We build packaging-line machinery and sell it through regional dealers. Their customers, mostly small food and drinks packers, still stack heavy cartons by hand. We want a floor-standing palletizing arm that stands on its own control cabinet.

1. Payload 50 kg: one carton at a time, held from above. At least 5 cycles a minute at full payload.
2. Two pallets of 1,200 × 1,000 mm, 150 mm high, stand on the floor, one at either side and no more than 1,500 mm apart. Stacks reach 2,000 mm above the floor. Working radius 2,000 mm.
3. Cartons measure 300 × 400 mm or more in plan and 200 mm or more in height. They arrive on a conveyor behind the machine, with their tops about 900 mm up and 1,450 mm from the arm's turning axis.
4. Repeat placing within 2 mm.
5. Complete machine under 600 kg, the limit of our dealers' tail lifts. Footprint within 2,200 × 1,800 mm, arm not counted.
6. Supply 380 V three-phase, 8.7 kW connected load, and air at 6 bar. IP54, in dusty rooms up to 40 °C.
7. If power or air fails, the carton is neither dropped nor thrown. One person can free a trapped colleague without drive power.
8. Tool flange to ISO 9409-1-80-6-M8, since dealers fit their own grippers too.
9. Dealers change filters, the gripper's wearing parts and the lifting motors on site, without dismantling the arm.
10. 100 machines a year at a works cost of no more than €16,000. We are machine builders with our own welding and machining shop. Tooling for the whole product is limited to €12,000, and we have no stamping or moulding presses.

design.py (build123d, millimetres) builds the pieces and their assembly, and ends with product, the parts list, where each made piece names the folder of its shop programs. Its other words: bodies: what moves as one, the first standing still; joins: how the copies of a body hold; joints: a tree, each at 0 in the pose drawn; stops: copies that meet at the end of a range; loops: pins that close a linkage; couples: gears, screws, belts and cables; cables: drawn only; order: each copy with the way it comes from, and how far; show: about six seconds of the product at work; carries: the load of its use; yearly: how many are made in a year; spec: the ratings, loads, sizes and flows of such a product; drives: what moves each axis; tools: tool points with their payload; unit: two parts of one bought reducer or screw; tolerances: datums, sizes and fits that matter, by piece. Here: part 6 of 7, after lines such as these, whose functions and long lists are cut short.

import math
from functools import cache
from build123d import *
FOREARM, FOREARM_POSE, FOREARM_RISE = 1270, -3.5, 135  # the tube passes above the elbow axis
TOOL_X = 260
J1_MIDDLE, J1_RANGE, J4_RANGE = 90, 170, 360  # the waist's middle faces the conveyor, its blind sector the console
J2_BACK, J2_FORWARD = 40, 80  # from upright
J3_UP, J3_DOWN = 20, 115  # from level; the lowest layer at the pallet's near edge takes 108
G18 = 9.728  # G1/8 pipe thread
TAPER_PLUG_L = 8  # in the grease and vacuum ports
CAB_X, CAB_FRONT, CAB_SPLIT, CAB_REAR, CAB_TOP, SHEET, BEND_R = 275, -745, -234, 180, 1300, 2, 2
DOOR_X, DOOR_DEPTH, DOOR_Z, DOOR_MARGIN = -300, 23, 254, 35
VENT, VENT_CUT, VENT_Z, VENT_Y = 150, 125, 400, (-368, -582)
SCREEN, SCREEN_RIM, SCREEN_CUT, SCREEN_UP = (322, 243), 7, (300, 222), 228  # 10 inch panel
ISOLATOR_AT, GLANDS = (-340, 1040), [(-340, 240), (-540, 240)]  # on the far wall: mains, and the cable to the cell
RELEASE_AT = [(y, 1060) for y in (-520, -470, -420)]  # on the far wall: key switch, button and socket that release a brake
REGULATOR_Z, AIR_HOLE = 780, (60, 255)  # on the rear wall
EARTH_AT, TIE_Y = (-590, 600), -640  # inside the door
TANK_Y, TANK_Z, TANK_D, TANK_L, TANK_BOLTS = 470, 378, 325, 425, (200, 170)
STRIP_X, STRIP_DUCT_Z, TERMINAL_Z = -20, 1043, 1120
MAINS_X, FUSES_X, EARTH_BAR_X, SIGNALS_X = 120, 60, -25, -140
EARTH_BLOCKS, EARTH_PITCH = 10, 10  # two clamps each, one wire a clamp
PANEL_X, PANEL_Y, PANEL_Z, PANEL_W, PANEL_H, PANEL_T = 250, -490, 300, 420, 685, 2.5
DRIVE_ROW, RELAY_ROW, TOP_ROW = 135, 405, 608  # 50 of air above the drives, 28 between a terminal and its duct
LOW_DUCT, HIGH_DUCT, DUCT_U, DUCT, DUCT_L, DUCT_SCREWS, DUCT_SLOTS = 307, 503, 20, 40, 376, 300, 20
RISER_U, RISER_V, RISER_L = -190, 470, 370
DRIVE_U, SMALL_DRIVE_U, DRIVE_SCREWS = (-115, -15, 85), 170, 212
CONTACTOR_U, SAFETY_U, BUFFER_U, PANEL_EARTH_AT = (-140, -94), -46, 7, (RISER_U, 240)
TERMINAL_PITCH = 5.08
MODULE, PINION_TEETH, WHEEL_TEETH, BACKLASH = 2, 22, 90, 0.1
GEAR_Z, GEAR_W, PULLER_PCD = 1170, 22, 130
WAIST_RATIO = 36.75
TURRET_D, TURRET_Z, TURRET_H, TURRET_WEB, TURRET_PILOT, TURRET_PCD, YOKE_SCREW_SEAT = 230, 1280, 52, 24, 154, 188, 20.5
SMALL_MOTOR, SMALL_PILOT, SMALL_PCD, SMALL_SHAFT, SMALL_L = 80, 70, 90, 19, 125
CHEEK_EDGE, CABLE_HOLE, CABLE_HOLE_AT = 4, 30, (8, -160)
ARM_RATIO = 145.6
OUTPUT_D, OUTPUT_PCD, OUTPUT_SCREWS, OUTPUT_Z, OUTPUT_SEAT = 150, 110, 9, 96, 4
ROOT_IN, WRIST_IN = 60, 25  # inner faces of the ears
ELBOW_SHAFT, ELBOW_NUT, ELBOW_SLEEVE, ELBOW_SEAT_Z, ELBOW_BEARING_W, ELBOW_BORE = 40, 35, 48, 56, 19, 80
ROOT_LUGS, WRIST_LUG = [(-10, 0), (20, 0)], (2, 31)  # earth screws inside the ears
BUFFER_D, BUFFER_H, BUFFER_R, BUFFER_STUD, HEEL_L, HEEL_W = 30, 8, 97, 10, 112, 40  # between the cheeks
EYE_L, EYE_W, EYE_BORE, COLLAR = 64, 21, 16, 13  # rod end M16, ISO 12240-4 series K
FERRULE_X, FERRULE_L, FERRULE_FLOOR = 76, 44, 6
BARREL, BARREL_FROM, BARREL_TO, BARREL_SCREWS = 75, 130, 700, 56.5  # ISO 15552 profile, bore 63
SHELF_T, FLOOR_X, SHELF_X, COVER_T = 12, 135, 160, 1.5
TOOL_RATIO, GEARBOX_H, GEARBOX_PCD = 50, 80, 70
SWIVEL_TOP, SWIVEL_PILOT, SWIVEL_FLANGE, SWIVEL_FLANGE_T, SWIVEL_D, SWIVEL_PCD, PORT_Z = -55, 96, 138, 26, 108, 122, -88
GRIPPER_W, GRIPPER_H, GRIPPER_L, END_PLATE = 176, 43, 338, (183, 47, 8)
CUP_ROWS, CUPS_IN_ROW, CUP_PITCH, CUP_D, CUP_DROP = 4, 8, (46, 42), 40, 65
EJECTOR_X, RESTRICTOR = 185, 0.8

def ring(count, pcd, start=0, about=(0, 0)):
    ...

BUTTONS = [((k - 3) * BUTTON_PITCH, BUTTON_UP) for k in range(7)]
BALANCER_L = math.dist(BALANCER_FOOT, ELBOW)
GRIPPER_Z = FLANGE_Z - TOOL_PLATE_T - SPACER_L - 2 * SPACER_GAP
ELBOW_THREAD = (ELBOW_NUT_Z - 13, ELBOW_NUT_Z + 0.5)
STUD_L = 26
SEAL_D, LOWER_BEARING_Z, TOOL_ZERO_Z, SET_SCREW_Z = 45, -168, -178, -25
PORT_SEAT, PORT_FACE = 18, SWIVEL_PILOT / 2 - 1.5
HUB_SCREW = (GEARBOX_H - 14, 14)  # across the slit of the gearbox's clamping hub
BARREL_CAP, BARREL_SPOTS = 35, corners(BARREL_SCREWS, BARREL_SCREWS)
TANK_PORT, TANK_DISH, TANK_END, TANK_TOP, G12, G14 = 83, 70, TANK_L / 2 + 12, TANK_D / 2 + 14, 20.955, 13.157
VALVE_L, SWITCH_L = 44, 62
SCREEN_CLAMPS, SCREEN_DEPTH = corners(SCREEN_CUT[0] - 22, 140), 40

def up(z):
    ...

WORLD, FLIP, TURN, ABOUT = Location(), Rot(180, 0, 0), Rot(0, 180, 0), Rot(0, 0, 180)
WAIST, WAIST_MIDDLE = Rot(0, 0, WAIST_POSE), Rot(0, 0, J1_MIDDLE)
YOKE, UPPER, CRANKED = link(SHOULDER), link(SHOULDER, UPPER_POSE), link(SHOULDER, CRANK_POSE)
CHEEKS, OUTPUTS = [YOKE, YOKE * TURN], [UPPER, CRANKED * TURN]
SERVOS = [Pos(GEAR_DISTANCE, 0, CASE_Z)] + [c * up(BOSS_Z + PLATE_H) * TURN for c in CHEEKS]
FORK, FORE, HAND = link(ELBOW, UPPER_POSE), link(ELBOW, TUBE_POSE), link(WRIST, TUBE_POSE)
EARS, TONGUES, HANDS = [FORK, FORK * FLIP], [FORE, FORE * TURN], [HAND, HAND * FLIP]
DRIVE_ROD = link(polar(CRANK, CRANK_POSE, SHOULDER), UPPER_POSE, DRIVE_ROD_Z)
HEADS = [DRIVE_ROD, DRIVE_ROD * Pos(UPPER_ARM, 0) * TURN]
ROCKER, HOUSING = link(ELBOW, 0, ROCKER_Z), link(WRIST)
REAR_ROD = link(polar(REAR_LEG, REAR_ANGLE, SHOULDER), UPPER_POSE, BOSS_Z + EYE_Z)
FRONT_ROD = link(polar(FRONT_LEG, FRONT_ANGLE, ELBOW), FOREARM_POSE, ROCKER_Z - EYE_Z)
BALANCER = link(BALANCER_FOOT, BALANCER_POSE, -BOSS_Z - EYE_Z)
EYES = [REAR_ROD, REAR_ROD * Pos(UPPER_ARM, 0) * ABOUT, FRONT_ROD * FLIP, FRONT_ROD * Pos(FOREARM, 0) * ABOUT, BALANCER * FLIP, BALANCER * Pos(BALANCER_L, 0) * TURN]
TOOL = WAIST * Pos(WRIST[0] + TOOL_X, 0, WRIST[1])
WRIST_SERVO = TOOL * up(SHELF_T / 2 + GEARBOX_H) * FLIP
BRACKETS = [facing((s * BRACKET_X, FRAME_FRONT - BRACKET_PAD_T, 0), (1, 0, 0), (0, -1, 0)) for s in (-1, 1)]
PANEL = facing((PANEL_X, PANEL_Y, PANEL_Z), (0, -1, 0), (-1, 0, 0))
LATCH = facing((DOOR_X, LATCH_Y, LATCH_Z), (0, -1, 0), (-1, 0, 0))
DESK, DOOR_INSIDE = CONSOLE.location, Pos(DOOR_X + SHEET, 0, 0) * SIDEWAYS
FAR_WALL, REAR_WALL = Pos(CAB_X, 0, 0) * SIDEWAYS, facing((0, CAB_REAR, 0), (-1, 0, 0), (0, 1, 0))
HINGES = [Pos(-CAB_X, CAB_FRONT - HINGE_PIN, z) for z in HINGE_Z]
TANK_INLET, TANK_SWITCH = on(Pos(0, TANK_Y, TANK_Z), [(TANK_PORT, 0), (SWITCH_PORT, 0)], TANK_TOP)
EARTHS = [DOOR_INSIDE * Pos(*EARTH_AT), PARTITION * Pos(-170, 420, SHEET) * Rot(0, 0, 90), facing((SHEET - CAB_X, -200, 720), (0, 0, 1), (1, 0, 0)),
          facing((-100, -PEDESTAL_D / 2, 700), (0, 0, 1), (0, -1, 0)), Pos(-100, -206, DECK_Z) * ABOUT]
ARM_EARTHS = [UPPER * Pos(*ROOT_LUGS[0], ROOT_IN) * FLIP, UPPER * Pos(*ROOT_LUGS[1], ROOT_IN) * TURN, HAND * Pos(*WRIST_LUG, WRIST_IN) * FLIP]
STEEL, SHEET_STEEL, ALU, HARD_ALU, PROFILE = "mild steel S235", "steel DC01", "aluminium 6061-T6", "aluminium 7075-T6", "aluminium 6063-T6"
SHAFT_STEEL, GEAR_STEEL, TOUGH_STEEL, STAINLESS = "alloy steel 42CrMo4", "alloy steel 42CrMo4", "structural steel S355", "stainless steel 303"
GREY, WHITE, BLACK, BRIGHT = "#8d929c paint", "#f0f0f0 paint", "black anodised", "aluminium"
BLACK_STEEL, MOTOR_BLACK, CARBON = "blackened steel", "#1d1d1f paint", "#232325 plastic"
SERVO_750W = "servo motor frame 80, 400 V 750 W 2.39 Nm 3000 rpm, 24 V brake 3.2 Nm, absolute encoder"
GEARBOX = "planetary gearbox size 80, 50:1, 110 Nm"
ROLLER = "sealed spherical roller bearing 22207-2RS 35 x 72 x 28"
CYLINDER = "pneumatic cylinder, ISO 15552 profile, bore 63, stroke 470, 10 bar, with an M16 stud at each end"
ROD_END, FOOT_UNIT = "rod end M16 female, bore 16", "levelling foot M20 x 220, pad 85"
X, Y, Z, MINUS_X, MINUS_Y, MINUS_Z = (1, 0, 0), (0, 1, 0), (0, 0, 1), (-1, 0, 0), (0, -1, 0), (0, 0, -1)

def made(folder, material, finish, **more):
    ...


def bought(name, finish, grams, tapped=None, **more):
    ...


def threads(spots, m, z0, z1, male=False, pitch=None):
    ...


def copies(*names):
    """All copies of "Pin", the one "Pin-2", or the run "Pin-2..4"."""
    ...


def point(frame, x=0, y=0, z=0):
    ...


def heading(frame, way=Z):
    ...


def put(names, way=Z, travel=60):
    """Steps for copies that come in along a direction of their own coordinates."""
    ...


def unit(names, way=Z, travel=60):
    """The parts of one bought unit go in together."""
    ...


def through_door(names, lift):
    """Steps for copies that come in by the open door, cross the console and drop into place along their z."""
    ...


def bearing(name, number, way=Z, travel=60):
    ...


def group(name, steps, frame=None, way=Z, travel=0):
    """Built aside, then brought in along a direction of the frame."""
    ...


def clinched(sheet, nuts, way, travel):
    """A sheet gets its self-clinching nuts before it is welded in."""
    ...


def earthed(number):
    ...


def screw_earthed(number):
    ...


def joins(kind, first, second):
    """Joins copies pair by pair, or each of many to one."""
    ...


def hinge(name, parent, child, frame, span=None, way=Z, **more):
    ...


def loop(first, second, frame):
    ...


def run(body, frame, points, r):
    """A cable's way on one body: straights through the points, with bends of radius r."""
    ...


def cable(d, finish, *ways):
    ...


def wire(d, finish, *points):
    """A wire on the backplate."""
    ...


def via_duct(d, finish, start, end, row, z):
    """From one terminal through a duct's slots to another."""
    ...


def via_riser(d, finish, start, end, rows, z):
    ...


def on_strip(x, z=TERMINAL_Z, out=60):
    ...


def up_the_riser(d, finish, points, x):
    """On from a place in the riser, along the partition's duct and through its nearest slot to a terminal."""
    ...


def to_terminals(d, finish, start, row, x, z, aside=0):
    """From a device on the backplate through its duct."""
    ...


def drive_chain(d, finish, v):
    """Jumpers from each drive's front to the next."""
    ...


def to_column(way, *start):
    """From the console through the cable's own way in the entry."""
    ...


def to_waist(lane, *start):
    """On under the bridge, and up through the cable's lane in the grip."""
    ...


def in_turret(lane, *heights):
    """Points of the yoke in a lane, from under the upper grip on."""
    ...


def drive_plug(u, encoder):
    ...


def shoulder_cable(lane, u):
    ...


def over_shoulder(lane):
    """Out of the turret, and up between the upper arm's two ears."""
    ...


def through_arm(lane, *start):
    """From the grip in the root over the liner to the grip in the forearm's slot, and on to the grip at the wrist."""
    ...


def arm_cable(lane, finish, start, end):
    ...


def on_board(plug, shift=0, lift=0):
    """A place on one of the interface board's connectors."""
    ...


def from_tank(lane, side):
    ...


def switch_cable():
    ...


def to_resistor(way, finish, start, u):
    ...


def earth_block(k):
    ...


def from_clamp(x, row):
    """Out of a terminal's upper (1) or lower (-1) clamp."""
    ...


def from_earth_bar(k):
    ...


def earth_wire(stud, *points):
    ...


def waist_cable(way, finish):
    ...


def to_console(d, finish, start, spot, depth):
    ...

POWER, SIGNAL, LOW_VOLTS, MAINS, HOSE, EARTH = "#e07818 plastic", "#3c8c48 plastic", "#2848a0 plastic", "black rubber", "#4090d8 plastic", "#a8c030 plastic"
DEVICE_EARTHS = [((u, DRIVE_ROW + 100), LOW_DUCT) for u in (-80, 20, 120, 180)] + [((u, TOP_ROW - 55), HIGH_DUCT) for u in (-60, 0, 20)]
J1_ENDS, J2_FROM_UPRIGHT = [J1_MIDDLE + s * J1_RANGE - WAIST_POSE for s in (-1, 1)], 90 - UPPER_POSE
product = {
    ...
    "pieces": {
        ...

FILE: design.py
        "Arm root": made("arm_root", ALU, BLACK),
        "Root cap": made("root_cap", ALU, BLACK),
        "Arm buffer": bought("stop buffer 30 x 8, polyurethane 95 Shore A on a steel plate with stud M6 x 10", "black rubber", 20, threads([(0, 0)], 6, -BUFFER_STUD, 0, male=True)),
        "Upper tube": bought("carbon fibre tube 140 x 130 x 872", CARBON, 2860, material="carbon fibre"),
        "Tube pin": {"bought": "ISO2338 5x8", "finish": "stainless steel"},
        "Root grip": bought("split cable plug 130 with five ways, EPDM", "black rubber", 290, material="rubber EPDM"),
        "Tube liner": bought("edge protector ring 130 with rounded mouth, polyurethane", "black rubber", 55, material="rubber"),
        "Slot grip": bought("split cable grommet 38 x 60 with five ways, EPDM", "black rubber", 42, material="rubber EPDM"),
        "Wrist grip": bought("split cable plug 102 with five ways, EPDM", "black rubber", 180, material="rubber EPDM"),
        "Fork half": made("fork_half", ALU, BLACK),
        "Socket screw": {"bought": "ISO4762 M8x40", "finish": BLACK_STEEL},
        "Fork screw": {"bought": "ISO4762 M6x35", "finish": BLACK_STEEL},
        "Fork dowel": {"bought": "ISO2338 5x16"},
        "Elbow bearing inner": bought("taper roller bearing 32008 40 x 68 x 19", "steel", 110),
        "Elbow bearing outer": bought("taper roller bearing 32008 40 x 68 x 19", "steel", 165),
        "Elbow shim": made("elbow_shim", "stainless steel 304", "stainless steel"),
        "Elbow cap": made("elbow_cap", ALU, BRIGHT),
        "Elbow seal": bought("shaft seal 48 x 62 x 7, NBR", "black rubber", 13, material="rubber NBR"),
        "Inner seal": bought("shaft seal 48 x 80 x 8, NBR", "black rubber", 32, material="rubber NBR"),
        "Elbow cap screw": {"bought": "ISO4762 M4x12", "finish": BLACK_STEEL},
        "Elbow half": made("elbow_half", ALU, BLACK),
        "Elbow dowel": {"bought": "ISO2338 5x16"},
        "Elbow sleeve": made("elbow_sleeve", SHAFT_STEEL, "steel"),
        "Elbow shaft": made("elbow_shaft", SHAFT_STEEL, "steel", threads=threads([(0, 0)], ELBOW_NUT, *ELBOW_THREAD, male=True, pitch=1.5)),
        "Elbow nut": bought("self-locking shaft nut KMK 7, M35 x 1.5", BLACK_STEEL, 95, threads([(0, 0)], ELBOW_NUT, 0, 11, pitch=1.5)),
        "Forearm tube": bought("carbon fibre tube 110 x 102 x 1461", CARBON, 3000, material="carbon fibre"),
        "Tail": made("tail", ALU, BLACK),
        "Tail cap": made("tail_cap", ALU, BLACK),
        "Wrist half": made("wrist_half", ALU, BLACK),
        "Wrist dowel": {"bought": "ISO2338 5x16"},
        "Wrist shaft": made("wrist_shaft", SHAFT_STEEL, "steel"),
        "Clamp screw": {"bought": "ISO4762 M6x35", "finish": BLACK_STEEL},
        "Lug screw": {"bought": "ISO4762 M10x60", "finish": BLACK_STEEL},
        "Lug nut": {"bought": "ISO4032 M10", "finish": BLACK_STEEL},
        "Rod head": made("rod_head", ALU, BLACK),
        "Drive tube": bought("carbon fibre tube 50 x 44 x 960", CARBON, 660, material="carbon fibre"),
        "Cross bolt": {"bought": "ISO4762 M8x80", "finish": BLACK_STEEL},
        "Cross nut": {"bought": "ISO4032 M8", "finish": BLACK_STEEL},
        "Rod bearing inner": bought(ROLLER, "steel", 210),
        "Rod bearing outer": bought(ROLLER, "steel", 310),
        "Circlip": bought("internal retaining clip DIN 472 72 x 2.5", BLACK_STEEL, 19, material="spring steel", flexible=True),
        "Rod pin": made("rod_pin", SHAFT_STEEL, BLACK_STEEL),
        "Pin screw": {"bought": "ISO7380 M5x16", "finish": BLACK_STEEL},
        "Pin cap": made("pin_cap", ALU, BLACK),
        "Pin cap screw": {"bought": "ISO4762 M5x35", "finish": BLACK_STEEL},
        "Rocker": made("rocker", ALU, BLACK),
        "Rocker hub": made("rocker_hub", ALU, BLACK),
        "Rocker screw": {"bought": "ISO4762 M4x20", "finish": BLACK_STEEL},
        "Rocker bearing inner": bought("double row ball bearing 3206-2RS 30 x 62 x 23.8", "steel", 116),
        "Rocker bearing outer": bought("double row ball bearing 3206-2RS 30 x 62 x 23.8", "steel", 174),
        "Rocker cap": made("rocker_cap", ALU, BLACK),
        "Rocker cap screw": {"bought": "ISO4762 M4x20", "finish": BLACK_STEEL},
        "Link pin": made("link_pin", SHAFT_STEEL, "zinc steel", threads=threads([(0, 0)], 16, -STUD_L, -4, male=True)),
        "Pin nut": {"bought": "ISO4035 M16", "finish": BLACK_STEEL},
        "Rod end": bought(ROD_END, "stainless steel", 170, [{"male": False, "d": 16, "pitch": 2, "from": [EYE_L, 0, 0], "to": [EYE_L - 28, 0, 0]}]),
        "Rod end ball": bought(ROD_END, "chrome", 50),
        "Lock nut": {"bought": "ISO4035 M16"},
        "Eye washer": bought("large washer ISO 7093 M8", "zinc steel", 6),
        "Eye screw": {"bought": "ISO7380 M8x16", "finish": "stainless steel"},
        "Rear ferrule": made("rear_ferrule", STAINLESS, "stainless steel"),
        "Front ferrule": made("front_ferrule", STAINLESS, "stainless steel"),
        "Rear tube": bought("carbon fibre tube 40 x 35 x 906", CARBON, 415, material="carbon fibre"),
        "Front tube": bought("carbon fibre tube 35 x 30 x 1106", CARBON, 440, material="carbon fibre"),
        "Balancer barrel": bought(CYLINDER, "#3a383c paint", 2000, [{"male": False, "d": 8, "pitch": 1.25, "from": [x, y, z], "to": [x + way, y, z]}
            for x, way in ((BARREL_FROM + BARREL_CAP, 20), (BARREL_TO - BARREL_CAP, -20)) for y, z in BARREL_SPOTS]),
        "Balancer screw": {"bought": "ISO4762 M8x40", "finish": "zinc steel"},
        "Balancer foot": bought(CYLINDER, "aluminium", 700, [{"male": True, "d": 16, "pitch": 2, "from": [EYE_L - 22, 0, 0], "to": [FERRULE_X, 0, 0]}]),
        "Balancer head": bought(CYLINDER, "aluminium", 500),
        "Balancer rod": bought(CYLINDER, "chrome", 1300, [{"male": True, "d": 16, "pitch": 2, "from": [BALANCER_L - FERRULE_X, 0, 0], "to": [BALANCER_L - FERRULE_X + 34, 0, 0]}]),
        "Wrist side": made("wrist_side", ALU, BLACK),
        "Wrist floor": made("wrist_floor", ALU, BLACK),
        "Wrist shelf": made("wrist_shelf", ALU, BLACK),
        "Wrist cover": made("wrist_cover", "aluminium 5052-H32", BLACK),
        "Side screw": {"bought": "ISO7380 M5x20", "finish": BLACK_STEEL},
        "Side dowel": {"bought": "ISO2338 5x16", "finish": BLACK_STEEL},
        "Side diamond pin": bought("diamond locating pin, hardened, shank 6 p6 x 8, head 4.98 x 8", BLACK_STEEL, 2.5, material="steel"),
        "Wrist cover screw": {"bought": "ISO7380 M4x10", "finish": BLACK_STEEL},
        "Wrist bearing inner": bought("ball bearing 6006-2RS 30 x 55 x 13", "steel", 48),
        "Wrist bearing outer": bought("ball bearing 6006-2RS 30 x 55 x 13", "steel", 72),
        "Wrist housing": made("wrist_housing", ALU, BRIGHT),
        "Wrist housing screw": {"bought": "ISO4762 M4x12", "finish": "stainless steel"},
        "Wrist disc": made("wrist_disc", ALU, BRIGHT),
        "Wrist disc screw": {"bought": "ISO4762 M4x16", "finish": "stainless steel"},
        "Swivel housing": made("swivel_housing", ALU, BLACK),
        "Swivel screw": {"bought": "ISO4762 M6x30", "finish": BLACK_STEEL},
        "Hose fitting": bought("push-in fitting G1/8 with sealing ring, for hose 8", "nickel", 12, threads([(0, 0)], G18, -7, 0, male=True)),
        "Spindle": made("spindle", SHAFT_STEEL, BLACK_STEEL),
        "Upper bearing inner": bought("ball bearing 6008-2RS 40 x 68 x 15", "steel", 76),
        "Upper bearing outer": bought("ball bearing 6008-2RS 40 x 68 x 15", "steel", 114),
        "Lower bearing inner": bought("ball bearing 6010-2RS 50 x 80 x 16", "steel", 104),
        "Lower bearing outer": bought("ball bearing 6010-2RS 50 x 80 x 16", "steel", 156),
        "Spindle nut": bought("self-locking shaft nut KMK 8, M40 x 1.5", "steel", 110, threads([(0, 0)], 40, 0, 11, pitch=1.5)),
        "Swivel O-ring": {"bought": "ORING 39.5x3"},
        "Gearbox case": bought(GEARBOX, "#2b2d30 paint", 1700, threads(ring(4, GEARBOX_PCD, 45), 6, 0, 12) + threads(ring(4, SMALL_PCD, 45), 5, GEARBOX_H, GEARBOX_H - 12)),
        "Gearbox output": bought(GEARBOX, "steel", 350),

        "Gearbox input": bought(GEARBOX, "steel", 250, [{"male": False, "d": 4, "pitch": 0.7, "from": [HUB_SCREW[1], -1, HUB_SCREW[0]], "to": [HUB_SCREW[1], -13, HUB_SCREW[0]]}]),
        "Hub screw": {"bought": "ISO4762 M4x12", "finish": BLACK_STEEL},
        "Spindle screw": {"bought": "ISO4026 M6x8"},
        "Gearbox screw": {"bought": "ISO4762 M6x25", "finish": BLACK_STEEL},
        "Wrist servo": bought(SERVO_750W, MOTOR_BLACK, 2200),
        "Wrist rotor": bought(SERVO_750W, "steel", 600),
        "Wrist servo screw": {"bought": "ISO4762 M5x16", "finish": BLACK_STEEL},
        "Ejector": bought("compact vacuum ejector 190 l/min with check valve, 24 V valves (supply normally open) and vacuum switch", "#33363a plastic", 280),
        "Ejector screw": {"bought": "ISO4762 M4x12", "finish": BLACK_STEEL},
        "Tool plate": made("tool_plate", ALU, BRIGHT),
        "Tool dowel": {"bought": "ISO2338 8x16"},
        "Tool O-ring": {"bought": "ORING 16x3"},
        "Flange seal": bought("bonded sealing washer M8, steel and NBR, 8.7 x 14 x 1", "zinc steel", 1),
        "Flange screw": {"bought": "ISO4762 M8x25", "finish": BLACK_STEEL},
        "Spacer": made("spacer", PROFILE, BRIGHT),
        "Spacer gasket": made("spacer_gasket", "rubber NBR", "grey rubber"),
        "Spacer washer": {"bought": "ISO7089 M6"},
        "Spacer dowel": {"bought": "ISO2338 5x16"},
        "Spacer screw": {"bought": "ISO4762 M6x20"},
        "Gripper body": made("gripper_body", PROFILE, BRIGHT),
        "Gripper screw": {"bought": "ISO4762 M6x55"},
        "End gasket": made("end_gasket", "rubber NBR", "black rubber"),
        "End plate": made("end_plate", ALU, BLACK),
        "End screw": {"bought": "ISO7380 M6x20", "finish": BLACK_STEEL},
        "Corner screw": {"bought": "ISO4762 M4x12", "finish": BLACK_STEEL},
        "Port plug": bought("hexagon socket taper plug DIN 906 R1/8 x 8, coated with sealant", BLACK_STEEL, 4, threads([(0, 0)], G18, 0, -TAPER_PLUG_L, male=True)),
        "Cup stem": bought("cup stem G1/8 with flow restrictor 0.8, thread coated with sealant", "nickel", 9, threads([(0, 0)], G18, 8, 0, male=True)),
        "Cup": bought("bellows suction cup 40, 2.5 folds", "#1858c8 rubber", 11, material="silicone"),
    },
    "bodies": {
        "frame": [],
        "door": copies("Door", "Door seal", "Door leaf", "Hinge screw-1..4", "Hinge nut-1..4", "Earth stud-1", "Earth washer-1", "Earth lug-1", "Earth nut-1", "Tie mount",
            "Latch housing", "Filter fan", "Panel nut-8..9"),
        "latch": copies("Latch handle", "Latch cam", "Cam screw"),
        "yoke": copies("Dowel-3", "Diamond pin-3", "Stop dog", "Dog dowel", "Dog screw", "Turret wiper", "Turret washer", "Output O-ring", "Case screw",
            "Waist reducer output", "Arm servo", "Motor seal-2..3", "Servo screw-5..12", "Turret", "Cable tube", "Cable grip-2", "Turret screw", "Yoke screw", "Yoke",
            "Yoke grommet", "Reducer case", "Reducer O-ring", "Motor plate", "Input seal", "Grease plug-1..5", "Reducer screw", "Link pin-1", "Link pin-5",
            "Rod end ball-1", "Rod end ball-5", "Eye washer-1", "Eye washer-5", "Eye screw-1", "Eye screw-5"),
        "upper arm": copies("Diamond pin-1", "Reducer output-1", "Carrier seal-1..9", "Carrier screw-1..9", "Arm root", "Root cap", "Arm buffer", "Upper tube", "Fork half", "Socket screw", "Fork screw",
            "Dowel-4", "Diamond pin-4", "Fork dowel", "Tube pin-1..4", "Root grip", "Tube liner", "Rod bearing outer-3", "Earth washer-6..7", "Earth lug-6..7", "Earth screw-1..2",
            "Elbow bearing outer", "Elbow shim", "Elbow cap", "Elbow seal", "Inner seal", "Elbow cap screw"),
        "crank": copies("Diamond pin-2", "Reducer output-2", "Carrier seal-10..18", "Carrier screw-10..18", "Crank", "Rod bearing inner-1", "Rod bearing inner-3", "Rod pin-1", "Rod pin-3",
            "Pin screw-1..6", "Pin screw-13..18", "Pin cap-1", "Pin cap screw-1..4"),
        "waist gear": copies("Gear bearing inner", "Waist reducer sleeve", "Centre gear", "Centre gear screw"),
        "J1 rotor": copies("Pinion", "Pinion washer", "Pinion screw", "Waist rotor"),
        "J2 rotor": copies("Arm rotor-1", "Input gear-1", "Input gear seal-1", "Input gear screw-1"),
        "J3 rotor": copies("Arm rotor-2", "Input gear-2", "Input gear seal-2", "Input gear screw-2"),
        "forearm": copies("Elbow bearing inner", "Elbow half", "Elbow dowel", "Elbow sleeve", "Elbow shaft", "Elbow nut", "Forearm tube", "Tail", "Tail cap", "Wrist half",
            "Wrist dowel", "Wrist shaft", "Clamp screw", "Lug screw", "Lug nut", "Rod bearing inner-2", "Rod pin-2", "Pin screw-7..12", "Pin cap-2", "Pin cap screw-5..8", "Rocker bearing inner",
            "Rocker cap", "Rocker cap screw", "Rod end ball-6", "Eye washer-6", "Eye screw-6", "Wrist bearing inner", "Wrist disc",
            "Wrist disc screw", "Tube pin-5..10", "Slot grip", "Wrist grip", "Earth washer-8", "Earth lug-8", "Earth screw-3"),
        "drive rod": copies("Rod head", "Drive tube", "Cross bolt", "Cross nut", "Rod bearing outer-1..2", "Circlip"),
        "rocker": copies("Rocker", "Rocker hub", "Rocker screw", "Rocker bearing outer", "Link pin-2..3", "Pin nut-1..2", "Rod end ball-2..3", "Eye washer-2..3",
            "Eye screw-2..3"),
        "wrist": copies("Link pin-4", "Pin nut-3", "Rod end ball-4", "Eye washer-4", "Eye screw-4", "Wrist side", "Wrist floor", "Wrist shelf", "Wrist cover", "Side screw",
            "Side dowel", "Side diamond pin", "Wrist cover screw", "Wrist bearing outer", "Wrist housing", "Wrist housing screw", "Swivel housing", "Swivel screw", "Hose fitting",
            "Upper bearing outer", "Lower bearing outer", "Gearbox case", "Gearbox screw", "Wrist servo", "Wrist servo screw", "Ejector", "Ejector screw"),
        "rear rod": copies("Rod end-1..2", "Lock nut-1..2", "Rear ferrule", "Rear tube"),
        "front rod": copies("Rod end-3..4", "Lock nut-3..4", "Front ferrule", "Front tube"),
        "balancer": copies("Rod end-5", "Lock nut-5", "Balancer barrel", "Balancer screw", "Balancer foot", "Balancer head"),
        "piston": copies("Rod end-6", "Lock nut-6", "Balancer rod"),
        "tool": copies("Spindle", "Upper bearing inner", "Lower bearing inner", "Spindle nut", "Swivel O-ring", "Gearbox output", "Spindle screw", "Tool plate",
            "Tool dowel", "Tool O-ring", "Flange seal", "Flange screw", "Spacer", "Spacer gasket", "Spacer washer", "Spacer dowel", "Spacer screw", "Gripper body", "Gripper screw", "End gasket",
            "End plate", "End screw", "Corner screw", "Port plug", "Cup stem", "Cup"),
        "J4 rotor": copies("Gearbox input", "Hub screw", "Wrist rotor"),
    },
    # Every screw and nut of the arm and its drives goes in with thread locker, every plug with sealant.
    # The door seal (32 free), the service gaskets (3 free), the V-ring and the end gaskets are drawn as they sit
    "joins": [
        # The frame, the brackets and the pedestal are MAG welded, the cabinet is MIG stitched and its seams sealed; the earth studs are stud welded.
        *joins("weld", "Side beam", "Rear beam"), *joins("weld", "Corner beam", "Side beam"), *joins("weld", "Corner beam", "Front beam"),
        *joins("weld", "Cross beam", "Side beam-1"), *joins("weld", "Cross beam", "Side beam-2"), *joins("weld", "Side guide", "Side beam"), *joins("weld", "Rear guide", "Rear beam"),
        *joins("weld", "Foot plate-1..2", "Side beam"), *joins("weld", "Foot plate-3..4", "Rear beam"), *joins("weld", "Pallet stop", "Rear guide"), *joins("weld", "Beam plug", "Rear beam"),
        *joins("weld", "Side beam", "Front deck"), *joins("weld", "Side beam", "Rear deck"), *joins("weld", "Rear beam", "Rear deck"), *joins("weld", "Cross beam", "Front deck"),
        *joins("weld", "Bracket pad", "Front beam"), *joins("weld", "Pad beam", "Cross beam-2"), *joins("weld", "Pad beam", "Cross beam-3"),
        *joins("weld", "Pedestal pad", "Pad beam"), *joins("weld", "Pad beam", "Front deck"), *joins("weld", "Bracket back", "Bracket sole"), *joins("weld", "Bracket gusset", "Bracket back"),
        *joins("weld", "Bracket gusset", "Bracket sole"), *joins("weld", "Pedestal half", "Pedestal base"), *joins("weld", "Pedestal half", "Pedestal top"), *joins("weld", "Pedestal half-1", "Pedestal half-2"),
        *joins("weld", "Pedestal half", "Cable bridge"),
        *[j for k, piece in enumerate(("Door", "Partition", "Column cover", "Pedestal half-1", "Front deck")) for j in joins("weld", piece, f"Earth stud-{k + 1}")],
        *[j for wall in ("Console wall", "Door frame") for other in ("Console floor", "Partition", "Console front") for j in joins("weld", wall, other)],
        *joins("weld", "Panel boss", "Console wall"), *joins("weld", "Column lid", "Column cover"),
        # Epoxy holds the carbon tubes, over a ply of glass against corrosion. The pins place and clock the fittings; it cures in a jig that holds all pivots parallel.
        *[j for end in ("Arm root", "Root cap", "Fork half") for j in joins("glue", end, "Upper tube")],
        *[j for end in ("Tail", "Tail cap", "Elbow half", "Wrist half") for j in joins("glue", end, "Forearm tube")],
        *joins("glue", "Rod head", "Drive tube"), *joins("glue", "Rear ferrule", "Rear tube"), *joins("glue", "Front ferrule", "Front tube"), *joins("glue", "Door seal", "Door"), *joins("glue", "Service gasket", "Column cover"),
        *joins("press", "Elbow dowel", "Elbow half-2"), *joins("press", "Wrist dowel", "Wrist half-2"), *joins("press", "Cable tube", "Turret"), *joins("press", "Dog dowel", "Turret"),
        *joins("press", "Dowel-1..2", "Pedestal top"), *joins("press", "Dowel-3", "Turret"), *joins("press", "Diamond pin-1", "Arm root"), *joins("press", "Diamond pin-2", "Crank"), *joins("press", "Tool dowel", "Tool plate"),
        *joins("press", "Diamond pin-3", "Turret"), *joins("press", "Dowel-4", "Arm root"), *joins("press", "Diamond pin-4", "Arm root"),
        *joins("press", "Fork dowel", "Fork half-2"), *joins("press", "Spacer dowel", "Spacer"),
        *joins("press", "Side dowel", "Wrist floor"), *joins("press", "Side diamond pin", "Wrist floor"),
        *[j for part in ("Tube pin-1..4", "Root grip", "Tube liner") for j in joins("press", part, "Upper tube")],
        *[j for part in ("Tube pin-5..10", "Slot grip", "Wrist grip") for j in joins("press", part, "Forearm tube")],
        *joins("press", "Gear bearing inner", "Centre gear"),
        *joins("press", "Rocker bearing inner", "Elbow shaft"), *joins("press", "Lower bearing inner", "Spindle"), *joins("press", "Gear bearing outer", "Gear case"),
        *joins("press", "Rod bearing outer-1..2", "Rod head"), *joins("press", "Rod bearing outer-3", "Root cap"), *joins("snap", "Circlip", "Rod head"), *joins("press", "Wrist bearing outer", "Wrist housing"),
        *joins("press", "Upper bearing outer", "Swivel housing"), *joins("press", "Lower bearing outer", "Swivel housing"), *joins("press", "Elbow bearing outer", "Elbow cap"),
        *joins("press", "Inner seal", "Fork half"), *joins("press", "Motor seal-1", "Waist servo"), *joins("press", "Motor seal-2..3", "Arm servo"), *joins("press", "Turret wiper", "Turret"),
        *joins("press", "Waist seal", "Gear case"), *joins("press", "Input seal", "Motor plate"), *joins("press", "Elbow seal", "Elbow cap"), *joins("press", "Standoff", "Backplate"),
        *joins("press", "Deck nut-1..4", "Front deck"), *joins("press", "Deck nut-5..8", "Rear deck"), *joins("press", "Cabinet nut-1..20", "Column cover"),
        *joins("press", "Cabinet nut-21..24", "Partition"), *joins("press", "Cabinet nut-25..32", "Column lid"), *joins("press", "Rail nut-11..14", "Partition"),
        *joins("press", "Hinge nut-1..4", "Door"), *joins("press", "Hinge nut-5..8", "Console front"), *joins("glue", "Tie mount", "Door"),
        *joins("press", "Rail nut-1..10", "Backplate"), *joins("press", "Drive nut", "Backplate"), *joins("press", "Backplate nut", "Backplate"),
        *joins("press", "Cable grip-1", "Cable bridge"), *joins("press", "Cable grip-2", "Cable tube"),
        *joins("press", "Yoke grommet", "Yoke"), *joins("press", "Cup", "Cup stem"), *joins("clamp", "Gearbox input", "Wrist rotor"),
        *joins("snap", "Filter fan", "Door"), *joins("snap", "Outlet filter", "Console wall"),
        *joins("snap", "Duct lid", "Duct"), *joins("snap", "Riser lid", "Riser duct"), *joins("snap", "Grommet", "Column cover"),
        *[j for device in ("Mains terminals", "Fuse terminals", "Earth bar", "Signal terminals") for j in joins("snap", device, "Long rail-1")],
        *[j for device in ("Breaker", "Mains filter", "Power supply", "Controller") for j in joins("snap", device, "Long rail-2")],
        *[j for device in ("Contactor", "Safety relay", "Buffer module") for j in joins("snap", device, "Short rail")],
    ],
    # J3 is the forearm's angle to the level. The safety relay reads every drive's safe position and speed. It keeps the tool off the cabinet and the floor,
    # the difference of J2 and J3, which is the angle between the arms, within 25 to 140 degrees, and J1 2 degrees off its post; over the last 25 degrees before
    # each limit the speed that it allows falls to nothing. Each range is listed whole, as if the axes were free of each other
    # Without any control the crank meets the upper arm's buffers at 23 and 142 degrees; the drive rod would meet the arm at 12 and 147.
    # A drive without power shorts its motor, so a link whose brake is lifted by the key sinks at under 10 degrees a second.
    "joints": [
        hinge("J1", "frame", "yoke", WAIST * up(TURRET_Z), J1_ENDS),
        hinge("J2", "yoke", "upper arm", YOKE * up(OUTPUT_Z), [-J2_BACK - J2_FROM_UPRIGHT, J2_FORWARD - J2_FROM_UPRIGHT], MINUS_Z),
        hinge("J3", "yoke", "crank", YOKE * up(-OUTPUT_Z), [-J3_UP + FOREARM_POSE, J3_DOWN + FOREARM_POSE], MINUS_Z),
        hinge("elbow", "upper arm", "forearm", FORE),
        hinge("wrist pitch", "forearm", "wrist", HOUSING),
        hinge("J4", "wrist", "tool", TOOL * up(LOWER_BEARING_Z), [-J4_RANGE, J4_RANGE]),
        hinge("crank pin", "crank", "drive rod", DRIVE_ROD),
        hinge("rocker", "forearm", "rocker", ROCKER * up(-10)),
        hinge("horn pin", "yoke", "rear rod", REAR_ROD),
        hinge("rocker pin", "rocker", "front rod", FRONT_ROD),
        hinge("balancer pin", "yoke", "balancer", BALANCER),
        {"name": "balancer stroke", "type": "slide", "on": "balancer", "moves": "piston", "at": point(BALANCER, BARREL_TO), "axis": heading(BALANCER, X), "range": [-255, 215]},
        hinge("waist gear", "frame", "waist gear", up(GEAR_Z)),
        hinge("J1 rotor", "frame", "J1 rotor", SERVOS[0]),
        hinge("J2 rotor", "yoke", "J2 rotor", SERVOS[1]),
        hinge("J3 rotor", "yoke", "J3 rotor", SERVOS[2], way=MINUS_Z),
        hinge("J4 rotor", "wrist", "J4 rotor", WRIST_SERVO, way=MINUS_Z),
        hinge("door", "frame", "door", HINGES[0], [0, 180], after={"latch": 90}, holds_by=["Latch cam-1", "Door frame-1"]),
        hinge("latch", "door", "latch", LATCH, [0, 90], holds_by=["Latch handle-1", "Latch housing-1"]),
    ],
    "stops": [{"joint": "J1", "at": end, "between": ["Stop dog-1", "Stop post-1"]} for end in J1_ENDS],
    "loops": [loop("drive rod", "forearm", HEADS[1]), loop("rear rod", "rocker", EYES[1]), loop("front rod", "wrist", EYES[3]), loop("piston", "forearm", EYES[5])],
    "couples": [
        {"follows": "waist gear", "drive": "J1", "ratio": -WAIST_RATIO, "between": ["Waist reducer sleeve-1", "Waist reducer output-1"], "unit": True},
        {"follows": "J1 rotor", "drive": "waist gear", "ratio": -WHEEL_TEETH / PINION_TEETH, "between": ["Pinion-1", "Centre gear-1"]},
        {"follows": "J2 rotor", "drive": "J2", "ratio": ARM_RATIO, "between": ["Input gear-1", "Reducer output-1"], "unit": True},
        {"follows": "J3 rotor", "drive": "J3", "ratio": ARM_RATIO, "between": ["Input gear-2", "Reducer output-2"], "unit": True},
        {"follows": "J4 rotor", "drive": "J4", "ratio": TOOL_RATIO, "between": ["Gearbox input-1", "Gearbox output-1"], "unit": True},
    ],
    # Motor torque x ratio x 0.8 (0.9 for the planetary), and no more than the reducer's rating.
    # J1 stops 410 kg m2 with 470 Nm, and its main bearing carries 2,700 Nm of 3,920. J3 holds 990 Nm and lifts with 1,110.
    # J2 carries the elbow's weight only, as the rods take the forearm's moment: 1,150 Nm, or 860 with the balancer.
    # The drive rod pulls 6.1 kN standing and 19 kN at J3's peak, on bearings that bear 85 kN.
    "drives": [
        {"joint": "J1", "by": ["Waist servo-1", "Waist rotor-1"], "rated": 760, "peak": 2290, "speed": 119, "brake": True},
        {"joint": "J2", "by": ["Arm servo-1", "Arm rotor-1"], "rated": 1110, "peak": 3060, "speed": 123, "brake": True},
        {"joint": "J3", "by": ["Arm servo-2", "Arm rotor-2"], "rated": 1110, "peak": 3060, "speed": 123, "brake": True},
        {"joint": "J4", "by": ["Wrist servo-1", "Wrist rotor-1"], "rated": 100, "peak": 175, "speed": 360, "brake": True},
    ],
    "tools": [{"on": "Gripper body-1", "at": point(TOOL, 0, 0, GRIPPER_Z - GRIPPER_H - CUP_DROP), "payload_kg": 50}],
    # 32 cups of 32 working diameter hold 64 N each at 0.8 bar of vacuum and 48 N at 0.6 on porous card: 2,060 and 1,540 N, and 107 Nm about an outer row on card.
    # Within the controller's limits 50 kg, centred 200 under the cups, ask 540 N and 45 Nm, and 23 N of an outer cup: half of what it holds.
    # An open cup draws 5 l/min through its restrictor: with an outer row of eight open, 0.68 bar are left, and the next row holds 55 N a cup against 50.
    # The controller lifts only once the vacuum switch has closed. A stop on the path asks 59 Nm; J1's brake alone, 1,200 Nm or 6 m/s2, asks 94.
    # The outer cups bear the most of it: 36 N each in a stop on the path, and over 60 under the brake alone. They hold 48 on card, so there they let go.
    "carries": [{"on": ["Gripper body-1"], "newtons": 490}],
    # 380 V, 3 phase, 16 A, in 4 mm2: gland, mains terminals, main switch, breaker C25, filter, two contactors in series, four drives.
    # Jumpers join the drives' DC links, which share one braking resistor. Its thermostat lies in the contactors' coil circuit.
    # The power supply and the wrist drive each take theirs through three of the 6.3 A fuses.
    # Earth: the mains' earth goes on to the earth bar, one wire a clamp. From there a wire each goes to a stud or screw of its own on door, console, column cover, pedestal,
    # frame, backplate and both arms, and to the four drives, the filter, the power supply and its 0 V; the motor cables earth yoke and wrist from the drives.
    # 24 V, 10 A from the power supply: controller, the drives' logic, encoders and brakes, touchscreen, safety relay and contactor coils, interface board,
    # and both fans. In a power cut the buffer module carries these 190 W for 4 s, and its contact has the controller stop on the path.
    # Cooling: both fans blow in, straight at the drives; the air rises past switchgear, power supply and controller, and leaves by the outlet filter under the console's top.
    # J1, J2, J3: a 12 A drive each, by an orange cable 4 x 1.5 + 2 x 0.75 mm2 (motor and brake) and a green one (encoder). J4: the 3.5 A drive, by 4 x 0.5 + 2 x 0.34 mm2 and a green one.
    # The cables in the waist are torsion cables for 180 degrees a metre: they lie straight at the waist's middle, and twist 170 degrees over the 950 between the two grips.
    # Those of the arm run in a braided sleeve.
    # Brakes, 24 V 0.9 A each: every drive switches both poles of its own brake and watches its current, so a drive that trips closes it, whatever the controller does.
    # The pair passes the resting contacts of a relay on the interface board, where a 33 V suppressor lies straight across the brake and lets it close within 30 ms.
    # Only key and button work these relays: with them one person lifts one brake without the drives, from the power supply or from a battery at the socket.
    # Both stop buttons lie in the safety relay's two channels. It tells the controller at once, which stops on the path at 2.5 m/s2, in 0.55 s with 50 kg;
    # by a pair looped through all four drives it starts their safe stop 1, and after 1 s they close their brakes and take their torque off, and it drops the contactors.
    # It closes again only when the reset, the fifth push button, is pressed and let go, and only if the mirror contacts of both contactors have closed its feedback loop.
    # The arm has no guard of its own. The grey cable brings the cell's fence or scanner into these channels, with its own reset outside the fence,
    # and the conveyor's signals, the six spare outputs and the network.
    # Four push buttons and the pressure switch reach the board's inputs. The tool cable carries 24 V, 0 V, the ejector's two valves and its vacuum switch.
    # Air, 6 bar: regulator, check valve, tank, then one hose to the ejector and one to the balancer's rod side, which pulls with 1,680 N.
    # Under 4.5 bar the controller sets the carton down and stops, on the air that the tank still holds.
    # Vacuum: ejector, hose, swivel, spindle, spacer, channels, cups. It stays when the power fails.
    # Wires that run together, such as three phases or a pair, are drawn as one
    "cables": [
        *[cable(14, finish, run("frame", WORLD, [(CAB_X + 120, y, z), (x, y, z), on_strip(x, rise, 22), on_strip(x, TERMINAL_Z + 90, 22), on_strip(to, TERMINAL_Z + 90, 22), on_strip(to, TERMINAL_Z + 25, 22)], 45))
          for finish, (y, z), x, rise, to in zip((MAINS, "grey plastic"), GLANDS, (215, 190), (320, GLANDS[1][1]), (MAINS_X, SIGNALS_X))],
        cable(7, MAINS, run("frame", WORLD, [on_strip(MAINS_X, TERMINAL_Z - 25, 36), on_strip(MAINS_X, STRIP_DUCT_Z, 36), on_strip(230, STRIP_DUCT_Z, 36),
                                             on_strip(230, ISOLATOR_AT[1] + 60, 36), *[(230, ISOLATOR_AT[0] + 12, ISOLATOR_AT[1] + z) for z in (60, 30)]], 22)),
        wire(7, MAINS, (-138, ISOLATOR_AT[1] - 30 - PANEL_Z, 20), (-138, TOP_ROW + 43, 20)),
        via_duct(5, MAINS, (-120, TOP_ROW - 43), (-60, TOP_ROW - 55), HIGH_DUCT, 42),
        via_duct(5, MAINS, (-40, TOP_ROW - 55), (-140, RELAY_ROW + 40), HIGH_DUCT, 30),
        *[to_terminals(4, MAINS, (u, TOP_ROW - 55), HIGH_DUCT, FUSES_X, z) for u, z in ((-40, 44), (0, 29))],
        via_duct(5, MAINS, (-140, RELAY_ROW - 40), (-100, RELAY_ROW - 40), LOW_DUCT, 46),
        *[via_duct(5, MAINS, (-80, RELAY_ROW - 40), (u, DRIVE_ROW + 100), LOW_DUCT, z) for u, z in ((-120, 36), (0, 36), (100, 30))],
        to_terminals(4, MAINS, (-80, RELAY_ROW - 40), LOW_DUCT, FUSES_X - 20, 17), to_terminals(4, MAINS, (180, DRIVE_ROW + 100), LOW_DUCT, FUSES_X - 20, 36),
        *drive_chain(5, MAINS, -85),
        to_resistor("resistor", MAINS, point(PANEL, DRIVE_U[0] - 10, DRIVE_ROW - 85, 178), -12), to_resistor("thermostat", LOW_VOLTS, point(PANEL, SAFETY_U, RELAY_ROW - 20, 115), 12),
        # 24 V to controller, buffer module, safety relay, drives and board
        *[via_duct(4, LOW_VOLTS, (40, TOP_ROW - 55), end, HIGH_DUCT, z) for end, z in (((80, TOP_ROW - 50), 46), ((0, RELAY_ROW + 50), 36), ((-40, RELAY_ROW + 45), 41))],
        via_riser(4, LOW_VOLTS, (20, TOP_ROW - 55), (-100, DRIVE_ROW + 100), (HIGH_DUCT, LOW_DUCT), 24), *drive_chain(4, LOW_VOLTS, 85),
        wire(4, LOW_VOLTS, (20, TOP_ROW - 55, 20), (20, HIGH_DUCT, 20), (100, HIGH_DUCT, 20), on_board("supply", -3, 11), on_board("supply", -3)),
        wire(4, SIGNAL, (140, TOP_ROW - 50, 26), on_board("controller", -7, 17), on_board("controller", -7)),
        up_the_riser(4, LOW_VOLTS, [on_board("outputs"), on_board("outputs", 0, 17), (200, HIGH_DUCT, 26), (RISER_U, HIGH_DUCT, 26)], SIGNALS_X),
        # To the controller: the mains-fail contact, and the safety relay's stop signal and its bus
        via_duct(4, LOW_VOLTS, (20, RELAY_ROW + 50), (160, TOP_ROW - 50), HIGH_DUCT, 31),
        via_duct(4, LOW_VOLTS, (-60, RELAY_ROW + 45), (60, TOP_ROW - 50), HIGH_DUCT, 50), via_duct(4, SIGNAL, (-40, RELAY_ROW + 45), (180, TOP_ROW - 50), HIGH_DUCT, 17),
        # From the safety relay: the contactors' coils, the loop through their mirror contacts, and the drives' stop pair
        *[via_duct(4, LOW_VOLTS, (-60, RELAY_ROW + 45), (u, RELAY_ROW + 40), HIGH_DUCT, z) for u, z in ((-100, 18), (-140, 12))],
        *[via_duct(4, LOW_VOLTS, (a, RELAY_ROW - low), (b, RELAY_ROW - 40), LOW_DUCT, z) for a, low, b, z in ((-60, 45, -100, 28), (-100, 40, -140, 32), (-40, 45, -140, 21))],
        via_duct(4, LOW_VOLTS, (-40, RELAY_ROW - 45), (80, DRIVE_ROW + 100), LOW_DUCT, 46), *drive_chain(4, LOW_VOLTS, 55),
        # Four cores to each drive: its brake output, and back to the brake's pair in its motor plug
        *[wire(4, LOW_VOLTS, on_board("brakes", (4 * k - 6) * TERMINAL_PITCH, 3), (slot, LOW_DUCT + DUCT / 2 + 3, 20), (slot, LOW_DUCT, 20), (to, LOW_DUCT, 20), (to, DRIVE_ROW + 100, 20))
          for k, (slot, to) in enumerate(((60, -80), (80, 20), (100, 60), (120, 160)))],
        cable(5, LOW_VOLTS, run("frame", WORLD, [*[point(PANEL, *on_board("release", 0, lift)) for lift in (0, 110)], *[point(FAR_WALL, *RELEASE_AT[0], z) for z in (-145, -48)]], 16)),
        *[cable(4, LOW_VOLTS, run("frame", FAR_WALL, [(*a, -48), (*a, -75), (*b, -75), (*b, -48)], 13)) for a, b in zip(RELEASE_AT, RELEASE_AT[1:])],
        cable(4, LOW_VOLTS, run("frame", WORLD, [*[point(FAR_WALL, *RELEASE_AT[2], z) for z in (-48, -90)], *[point(PANEL, 20, TOP_ROW + v, 65) for v in (110, 55)]], 13)),
        via_riser(4, SIGNAL, (120, TOP_ROW - 50), (-120, DRIVE_ROW + 100), (HIGH_DUCT, LOW_DUCT), 12), *drive_chain(4, SIGNAL, 70),
        to_terminals(4, LOW_VOLTS, (140, TOP_ROW - 50), HIGH_DUCT, SIGNALS_X + 20, 22), to_terminals(4, LOW_VOLTS, (-40, RELAY_ROW - 45), LOW_DUCT, SIGNALS_X + 40, 41),
        to_console(6, SIGNAL, (120, TOP_ROW + 20, 85), (60, SCREEN_UP), SCREEN_DEPTH),
        to_console(4, LOW_VOLTS, (20, TOP_ROW + 20, 115), (20, SCREEN_UP), SCREEN_DEPTH),
        *[to_console(4, LOW_VOLTS, on_board("inputs", 5 * k - 15, 3), spot, 48) for k, spot in enumerate(BUTTONS[:4])],
        *[to_console(4, LOW_VOLTS, (SAFETY_U, RELAY_ROW + 10 * k, 115), spot, 48) for k, spot in enumerate(BUTTONS[4:])],  # reset and both stop buttons
        switch_cable(),
        *[cable(4, LOW_VOLTS, run("frame", WORLD, [*[on_strip(SIGNALS_X - 10 * k, out=out) for out in (60, 90)], (-50, -420, 960), (-50, -640 - 10 * k, 520)], 13),
                run("door", WORLD, [(DOOR_X + 70, -640, VENT_Z - 20 * k), (DOOR_X + 80, y - 56, VENT_Z + 54), (DOOR_X + 52, y - 56, VENT_Z + 54)], 13)) for k, y in enumerate(VENT_Y)],
        # The earth bar's lower clamps take the mains' earth, the backplate and its devices; its upper clamps the cabinet, the frame and the arm.
        cable(4, EARTH, run("frame", WORLD, [*from_clamp(MAINS_X - 24, -1), *from_clamp(earth_block(EARTH_BLOCKS - 1), -1)[::-1]], 13)),
        up_the_riser(4, EARTH, [(RISER_U, PANEL_EARTH_AT[1] + v, z) for v, z in ((22, 3.7), (32, 3.7), (62, 9))], earth_block(0)),
        *[to_terminals(4, EARTH, start, row, earth_block(k + 1), 10 + 4 * (k // 4), 4 * (k % 4) - 6) for k, (start, row) in enumerate(DEVICE_EARTHS)],
        cable(4, EARTH, run("frame", WORLD, [*from_earth_bar(0), (-80, -420, 960), (-80, -640, 550)], 13),
              run("door", DOOR_INSIDE, [(TIE_Y - 30, EARTH_AT[1], 70), (TIE_Y - 30, EARTH_AT[1], 5.7), (EARTH_AT[0] - 22, EARTH_AT[1], 5.7)], 13)),
        earth_wire(1, *from_earth_bar(1), on_strip(-190, TERMINAL_Z + 18, 90), point(EARTHS[1], -80, 0, 90)),
        earth_wire(2, *to_column("cover earth", *from_earth_bar(2)), (-260, -197, 320)),
        earth_wire(3, *to_column("pedestal earth", *from_earth_bar(4))),
        earth_wire(4, *to_column("frame earth", *from_earth_bar(5)), (20, -200, 230)),
        cable(4, EARTH, to_waist("arm earth", *from_earth_bar(3)), over_shoulder("arm earth"), run("upper arm", ARM_EARTHS[0], [(-45, 0, 3.7), (-22, 0, 3.7)], 0)),
        cable(4, EARTH, through_arm("arm earth", (ROOT_LUGS[1][0] + 22, 0, ROOT_IN - 3.7), (ROOT_LUGS[1][0] + 40, 0, ROOT_IN - 3.7)), run("forearm", ARM_EARTHS[2], [(-25, 0, 3.7), (-22, 0, 3.7)], 0)),
        waist_cable("J1 motor", POWER), waist_cable("J1 encoder", SIGNAL),
        # From the cheeks to the shoulder motors they run in the open
        shoulder_cable("J2 motor", DRIVE_U[1]), shoulder_cable("J2 encoder", DRIVE_U[1]), shoulder_cable("J3 motor", DRIVE_U[2]), shoulder_cable("J3 encoder", DRIVE_U[2]),
        arm_cable("J4 motor", POWER, to_waist("J4 motor", drive_plug(SMALL_DRIVE_U, False)), (TOOL_X - SMALL_MOTOR / 2 - 16, 116, -4)),
        arm_cable("J4 encoder", SIGNAL, to_waist("J4 encoder", drive_plug(SMALL_DRIVE_U, True)), (TOOL_X - SMALL_MOTOR / 2 - 16, 116, 5)),
        arm_cable("tool signals", LOW_VOLTS, to_waist("tool signals", point(PANEL, *on_board("tool"))), (EJECTOR_X - 24, SHELF_T / 2 + 36, 13)),
        arm_cable("tool air", HOSE, from_tank("tool air", 1), (EJECTOR_X - 26, SHELF_T / 2 + 36, -13)),

        cable(8, HOSE, from_tank("balancer air", -1),
              run("yoke", YOKE, [*in_turret("balancer air", 10), (CABLE_HOLE_AT[0], CABLE_HOLE_AT[1] + 9, -20), (CABLE_HOLE_AT[0], CABLE_HOLE_AT[1] + 9, -175),
                                 (110, -90, -210), (125, 60, -210)], 28),
              run("balancer", BALANCER, [(BARREL_FROM + 20, 0, -BARREL / 2 - 10), (BARREL_TO - 28, 0, -BARREL / 2 - 10)], 0)),
        cable(8, HOSE, run("wrist", TOOL, [(EJECTOR_X - TOOL_X, 15, SHELF_T / 2), (EJECTOR_X - TOOL_X, 15, -30), (-125, 8, -45), (-125, 0, PORT_Z), (-PORT_FACE - 10, 0, PORT_Z)], 24)),
        cable(12, HOSE, run("frame", WORLD, [(38, CAB_REAR + 34, REGULATOR_Z), (TANK_PORT + 40, CAB_REAR + 34, REGULATOR_Z), (TANK_PORT, TANK_Y, REGULATOR_Z - 50), point(TANK_INLET, 0, 0, VALVE_L - 10)], 45)),
    ],
    # Welded groups are coated before anything is screwed to them, and the cups of the taper rollers go into their caps on the bench;
    "order": [
        *group("frame", [
            *put("Rear beam"), *put("Side beam", MINUS_X), *put("Corner beam", Z, 120), *put("Front beam", MINUS_Y, 120), *put("Cross beam", Z, 120), *put("Pad beam", Z, 120), *put("Rear guide", MINUS_Y),
            *put("Side guide-1"), *put("Side guide-2", MINUS_Z), *put("Foot plate", MINUS_Z), *put("Pallet stop", MINUS_Y), *put("Beam plug"), *put("Bracket pad"),
            *clinched("Front deck", "Deck nut-1..4", Z, 60), *clinched("Rear deck", "Deck nut-5..8", Z, 60), *put("Pedestal pad"), *earthed(5),
            *[s for k in range(1, 5) for s in group(f"foot {k}", [*unit([f"Foot-{k}", f"Foot shell-{k}"]), *put(f"Foot nut-{k}", MINUS_Z, 190)], WORLD, MINUS_Z, 200)],
            *put("Beam cap"), *put("Beam cap screw")]),
        *[s for k in (1, 2) for s in group(f"bracket {k}", [*put(f"Bracket sole-{k}"), *put(f"Bracket back-{k}", Y), *put(f"Bracket gusset-{k}", X)], BRACKETS[0], Z, 60)],
        *put("Bracket screw"),
        *group("pedestal", [*put("Pedestal base"), *put("Pedestal half-1"), *put("Cable bridge", Y), *put("Pedestal half-2", MINUS_Y), *put("Pedestal top"), *earthed(4), *put("Dowel-1..2"),
                            *put("Cable grip-1", Z, 30)], WORLD, Z, 60), *put("Pedestal washer"), *put("Pedestal screw"), *put("Braking resistor"), *put("Resistor screw", Z, 20),
        *group("waist drive", [
            *put("Gear case"), *put("Grease plug-6", Z, 12), *put("Waist O-ring"), *put("Motor O-ring", MINUS_Z),
            *group("waist reducer", [*unit(["Waist reducer case", "Waist reducer output", "Waist reducer sleeve"]), *put("Centre gear", MINUS_Z), *put("Centre gear screw"),
                                     *bearing("Gear bearing", 1, MINUS_Z)], WORLD, Z, 100), *put("Waist reducer screw"), *put("Stop post", Z, 70), *put("Post screw", Z, 12),
            *group("waist motor", [*unit(["Waist servo", "Waist rotor"]), *put("Motor seal-1"), *put("Pinion"), *put("Pinion washer"), *put("Pinion screw")], WORLD, MINUS_Z, 80), *put("Servo screw-1..4", Z, 180)], WORLD, Z, 260),
        *put("Gear case screw"),
        *group("console", [*put("Console wall"), *put("Panel boss", MINUS_Z), *put("Console floor", MINUS_X),
                           *group("partition", [*put("Partition"), *put("Cabinet nut-21..24", Z, 10), *put("Rail nut-11..14", Z, 10)], WORLD, MINUS_X, 60), *earthed(2), *put("Door frame", MINUS_Z),
                           *clinched("Console front", "Hinge nut-5..8", MINUS_Y, 600)], WORLD, Z, 60),
        *through_door("Console screw", 40),
        *group("column", [*put("Column cover"), *put("Cabinet nut-1..20", Z, 10), *clinched("Column lid", "Cabinet nut-25..32", Z, 60), *earthed(3), *put("Grommet", Z, 20)], WORLD, Z, 1150),
        *through_door("Cover screw", 30), *put("Output O-ring"),
        *group("yoke", [
            *put("Yoke"), *put("Yoke grommet-1", Z, 20), *put("Yoke grommet-2", MINUS_Z, 20),
            *group("turret", [*put("Turret"), *put("Cable tube", Z, 190), *put("Diamond pin-3"), *put("Dowel-3"), *put("Dog dowel", MINUS_Z), *put("Turret wiper")], WORLD, MINUS_Z, 40),
            *put("Yoke screw"), *put("Stop dog", MINUS_Z, 180), *put("Dog screw")], WORLD, Z, 190), *put("Turret washer"), *put("Turret screw"),
        *put("Waist seal", MINUS_Z, 40), *put("Grease plug-5", Z, 12), *put("Cable grip-2", Z, 30), *put("Lid half", X, 130), *put("Lid washer", Z, 10), *put("Lid screw", Z, 15),
        *unit(["Reducer case-1", "Reducer output-1"]), *put("Case screw-1..4"),
        {"group": "arm", "steps": [
            *group("upper arm", [
                *put("Fork half-2"), *put("Fork dowel", Z, 20),
                *group("upper tube", [*put("Upper tube"), *put("Tube pin-1..4", Z, 12), *put("Root grip", MINUS_X, 30), *put("Tube liner", X, 30)], UPPER, Z, 100),
                *put("Fork half-1", Z, 100), *put("Fork screw"),
                *group("root", [*put("Arm root"), *put("Dowel-4", MINUS_Z, 20), *put("Diamond pin-4", Z, 20), *screw_earthed(1), *screw_earthed(2)], UPPER, Z, 100),
                *group("root cap", [*put("Root cap"), *bearing("Rod bearing", 3, MINUS_Z), *put("Arm buffer", Z, 15)], UPPER, MINUS_Z, 100), *put("Socket screw")]),
            *group("forearm", [
                *put("Elbow half-2"), *put("Elbow dowel", Z, 20),
                *group("forearm tube", [*put("Forearm tube"), *put("Tube pin-5..10", Z, 12), *put("Slot grip", MINUS_Y, 30), *put("Wrist grip", X, 30)], FORE, Z, 80),
                *put("Elbow half-1", Z, 80), *put("Clamp screw-1..4"), *put("Lug screw", Z, 70), *put("Lug nut"), *put("Tail", Z, 80), *put("Tail cap", Z, 80), *put("Clamp screw-5..8"),
                *put("Wrist half-2", Z, 80), *put("Wrist dowel", Z, 20), *group("earthed wrist half", [*put("Wrist half-1"), *screw_earthed(3)], HAND, Z, 80), *put("Clamp screw-9..12")], UPPER, X, 150),
            *put("Inner seal"), *put("Elbow sleeve-1..2"), *bearing("Elbow bearing", 1), *bearing("Elbow bearing", 2), *put("Elbow shim"),
            *[s for k in (1, 2) for s in group(f"elbow cap {k}", [*put(f"Elbow cap-{k}"), *put(f"Elbow seal-{k}")], EARS[k - 1], Z, 60)], *put("Elbow cap screw", Z, 20),
            *put("Elbow shaft", Z, 270), *put("Elbow sleeve-3", Z, 110), *put("Elbow nut", Z, 100),
            *group("crank", [*put("Crank"), *put("Rod pin-3", MINUS_Z, 110), *put("Pin screw-13..18", Z, 30)], CRANKED, MINUS_Z, 50)]},
        {"put": ["@arm"], "path": [heading(UPPER, (0, 0, -4.5)), heading(UPPER, (340, 0, 0))]},
        {"put": ["Diamond pin-1"], "path": [heading(UPPER, (0, 0, -50)), heading(UPPER, (0, 300, 0))]}, *put("Carrier seal-1..9"), *put("Carrier screw-1..9", Z, 80),
        *put("Diamond pin-2"), *unit(["Reducer case-2", "Reducer output-2"]), *put("Case screw-5..8"), *put("Carrier seal-10..18"), *put("Carrier screw-10..18", Z, 80), *put("Reducer O-ring", Z, 30),
        *[s for k in (1, 2) for s in group(f"motor plate {k}", [*put(f"Motor plate-{k}"), *put(f"Input seal-{k}")], CHEEKS[k - 1], Z, 40)], *put("Reducer screw"),
        *[s for k in (1, 2) for s in group(f"arm motor {k}", [*unit([f"Arm servo-{k}", f"Arm rotor-{k}"]), *put(f"Motor seal-{k + 1}"), *put(f"Input gear-{k}"),
                                                         *put(f"Input gear seal-{k}"), *put(f"Input gear screw-{k}")], CHEEKS[k - 1], Z, 90)],
        *put("Servo screw-5..12", Z, 180), *put("Grease plug-1..4", Z, 12),
        *group("drive rod", [
            *put("Drive tube"), *put("Rod head", MINUS_X), *put("Cross bolt", Z, 90), *put("Cross nut"),
            *bearing("Rod bearing", 1, MINUS_Z), *bearing("Rod bearing", 2, MINUS_Z), *put("Circlip", MINUS_Z, 20)], DRIVE_ROD, Y, 150),
        *put("Rod pin-1..2", MINUS_Z, 110), *put("Pin screw-1..12", Z, 30), *put("Pin cap"), *put("Pin cap screw", Z, 40),
        *put("Wrist shaft", Z, 150),
        *group("far wrist side", [*put("Wrist side-2"), *put("Wrist housing-2"), *put("Wrist housing screw-9..16"), *bearing("Wrist bearing", 2, MINUS_Z)], HOUSING, MINUS_Z, 40),
        *group("tool drive", [
            *put("Swivel housing"), *bearing("Upper bearing", 1),
            *group("spindle", [*put("Spindle"), *bearing("Lower bearing", 1, Z, 170), *put("Swivel O-ring-1", Z, 100), *put("Swivel O-ring-2", Z, 100)], TOOL, MINUS_Z, 190), *put("Spindle nut"),
            *put("Wrist floor", Z, 120), *put("Swivel screw"), *put("Hose fitting"),
            *group("tool motor", [*put("Wrist shelf"), *unit(["Gearbox case", "Gearbox output", "Gearbox input"]), *put("Gearbox screw"), *unit(["Wrist servo", "Wrist rotor"], MINUS_Z),
                                  *put("Wrist servo screw", Z, 20), *put("Hub screw"), *put("Ejector"), *put("Ejector screw", Z, 20)], TOOL, Z, 60), *put("Spindle screw", Z, 45),
            *put("Side dowel", Z, 20), *put("Side diamond pin", Z, 20)], HOUSING, Z, 170),
        *put("Side screw-9..16"),
        *group("near wrist side", [*put("Wrist side-1"), *put("Wrist housing-1"), *put("Wrist housing screw-1..8"), *bearing("Wrist bearing", 1, MINUS_Z), *put("Link pin-4"), *put("Pin nut-3")], HOUSING, Z, 40),
        *put("Side screw-1..8"), *put("Wrist disc"), *put("Wrist disc screw"), *put("Wrist cover", Y, 380), *put("Wrist cover screw"),
        *group("front rod", [*put("Front tube"), *put("Front ferrule", MINUS_Z), *put("Lock nut-3..4", MINUS_Z), *[s for k in (3, 4) for s in unit([f"Rod end-{k}", f"Rod end ball-{k}"], MINUS_X)]], FRONT_ROD, Z, 40),
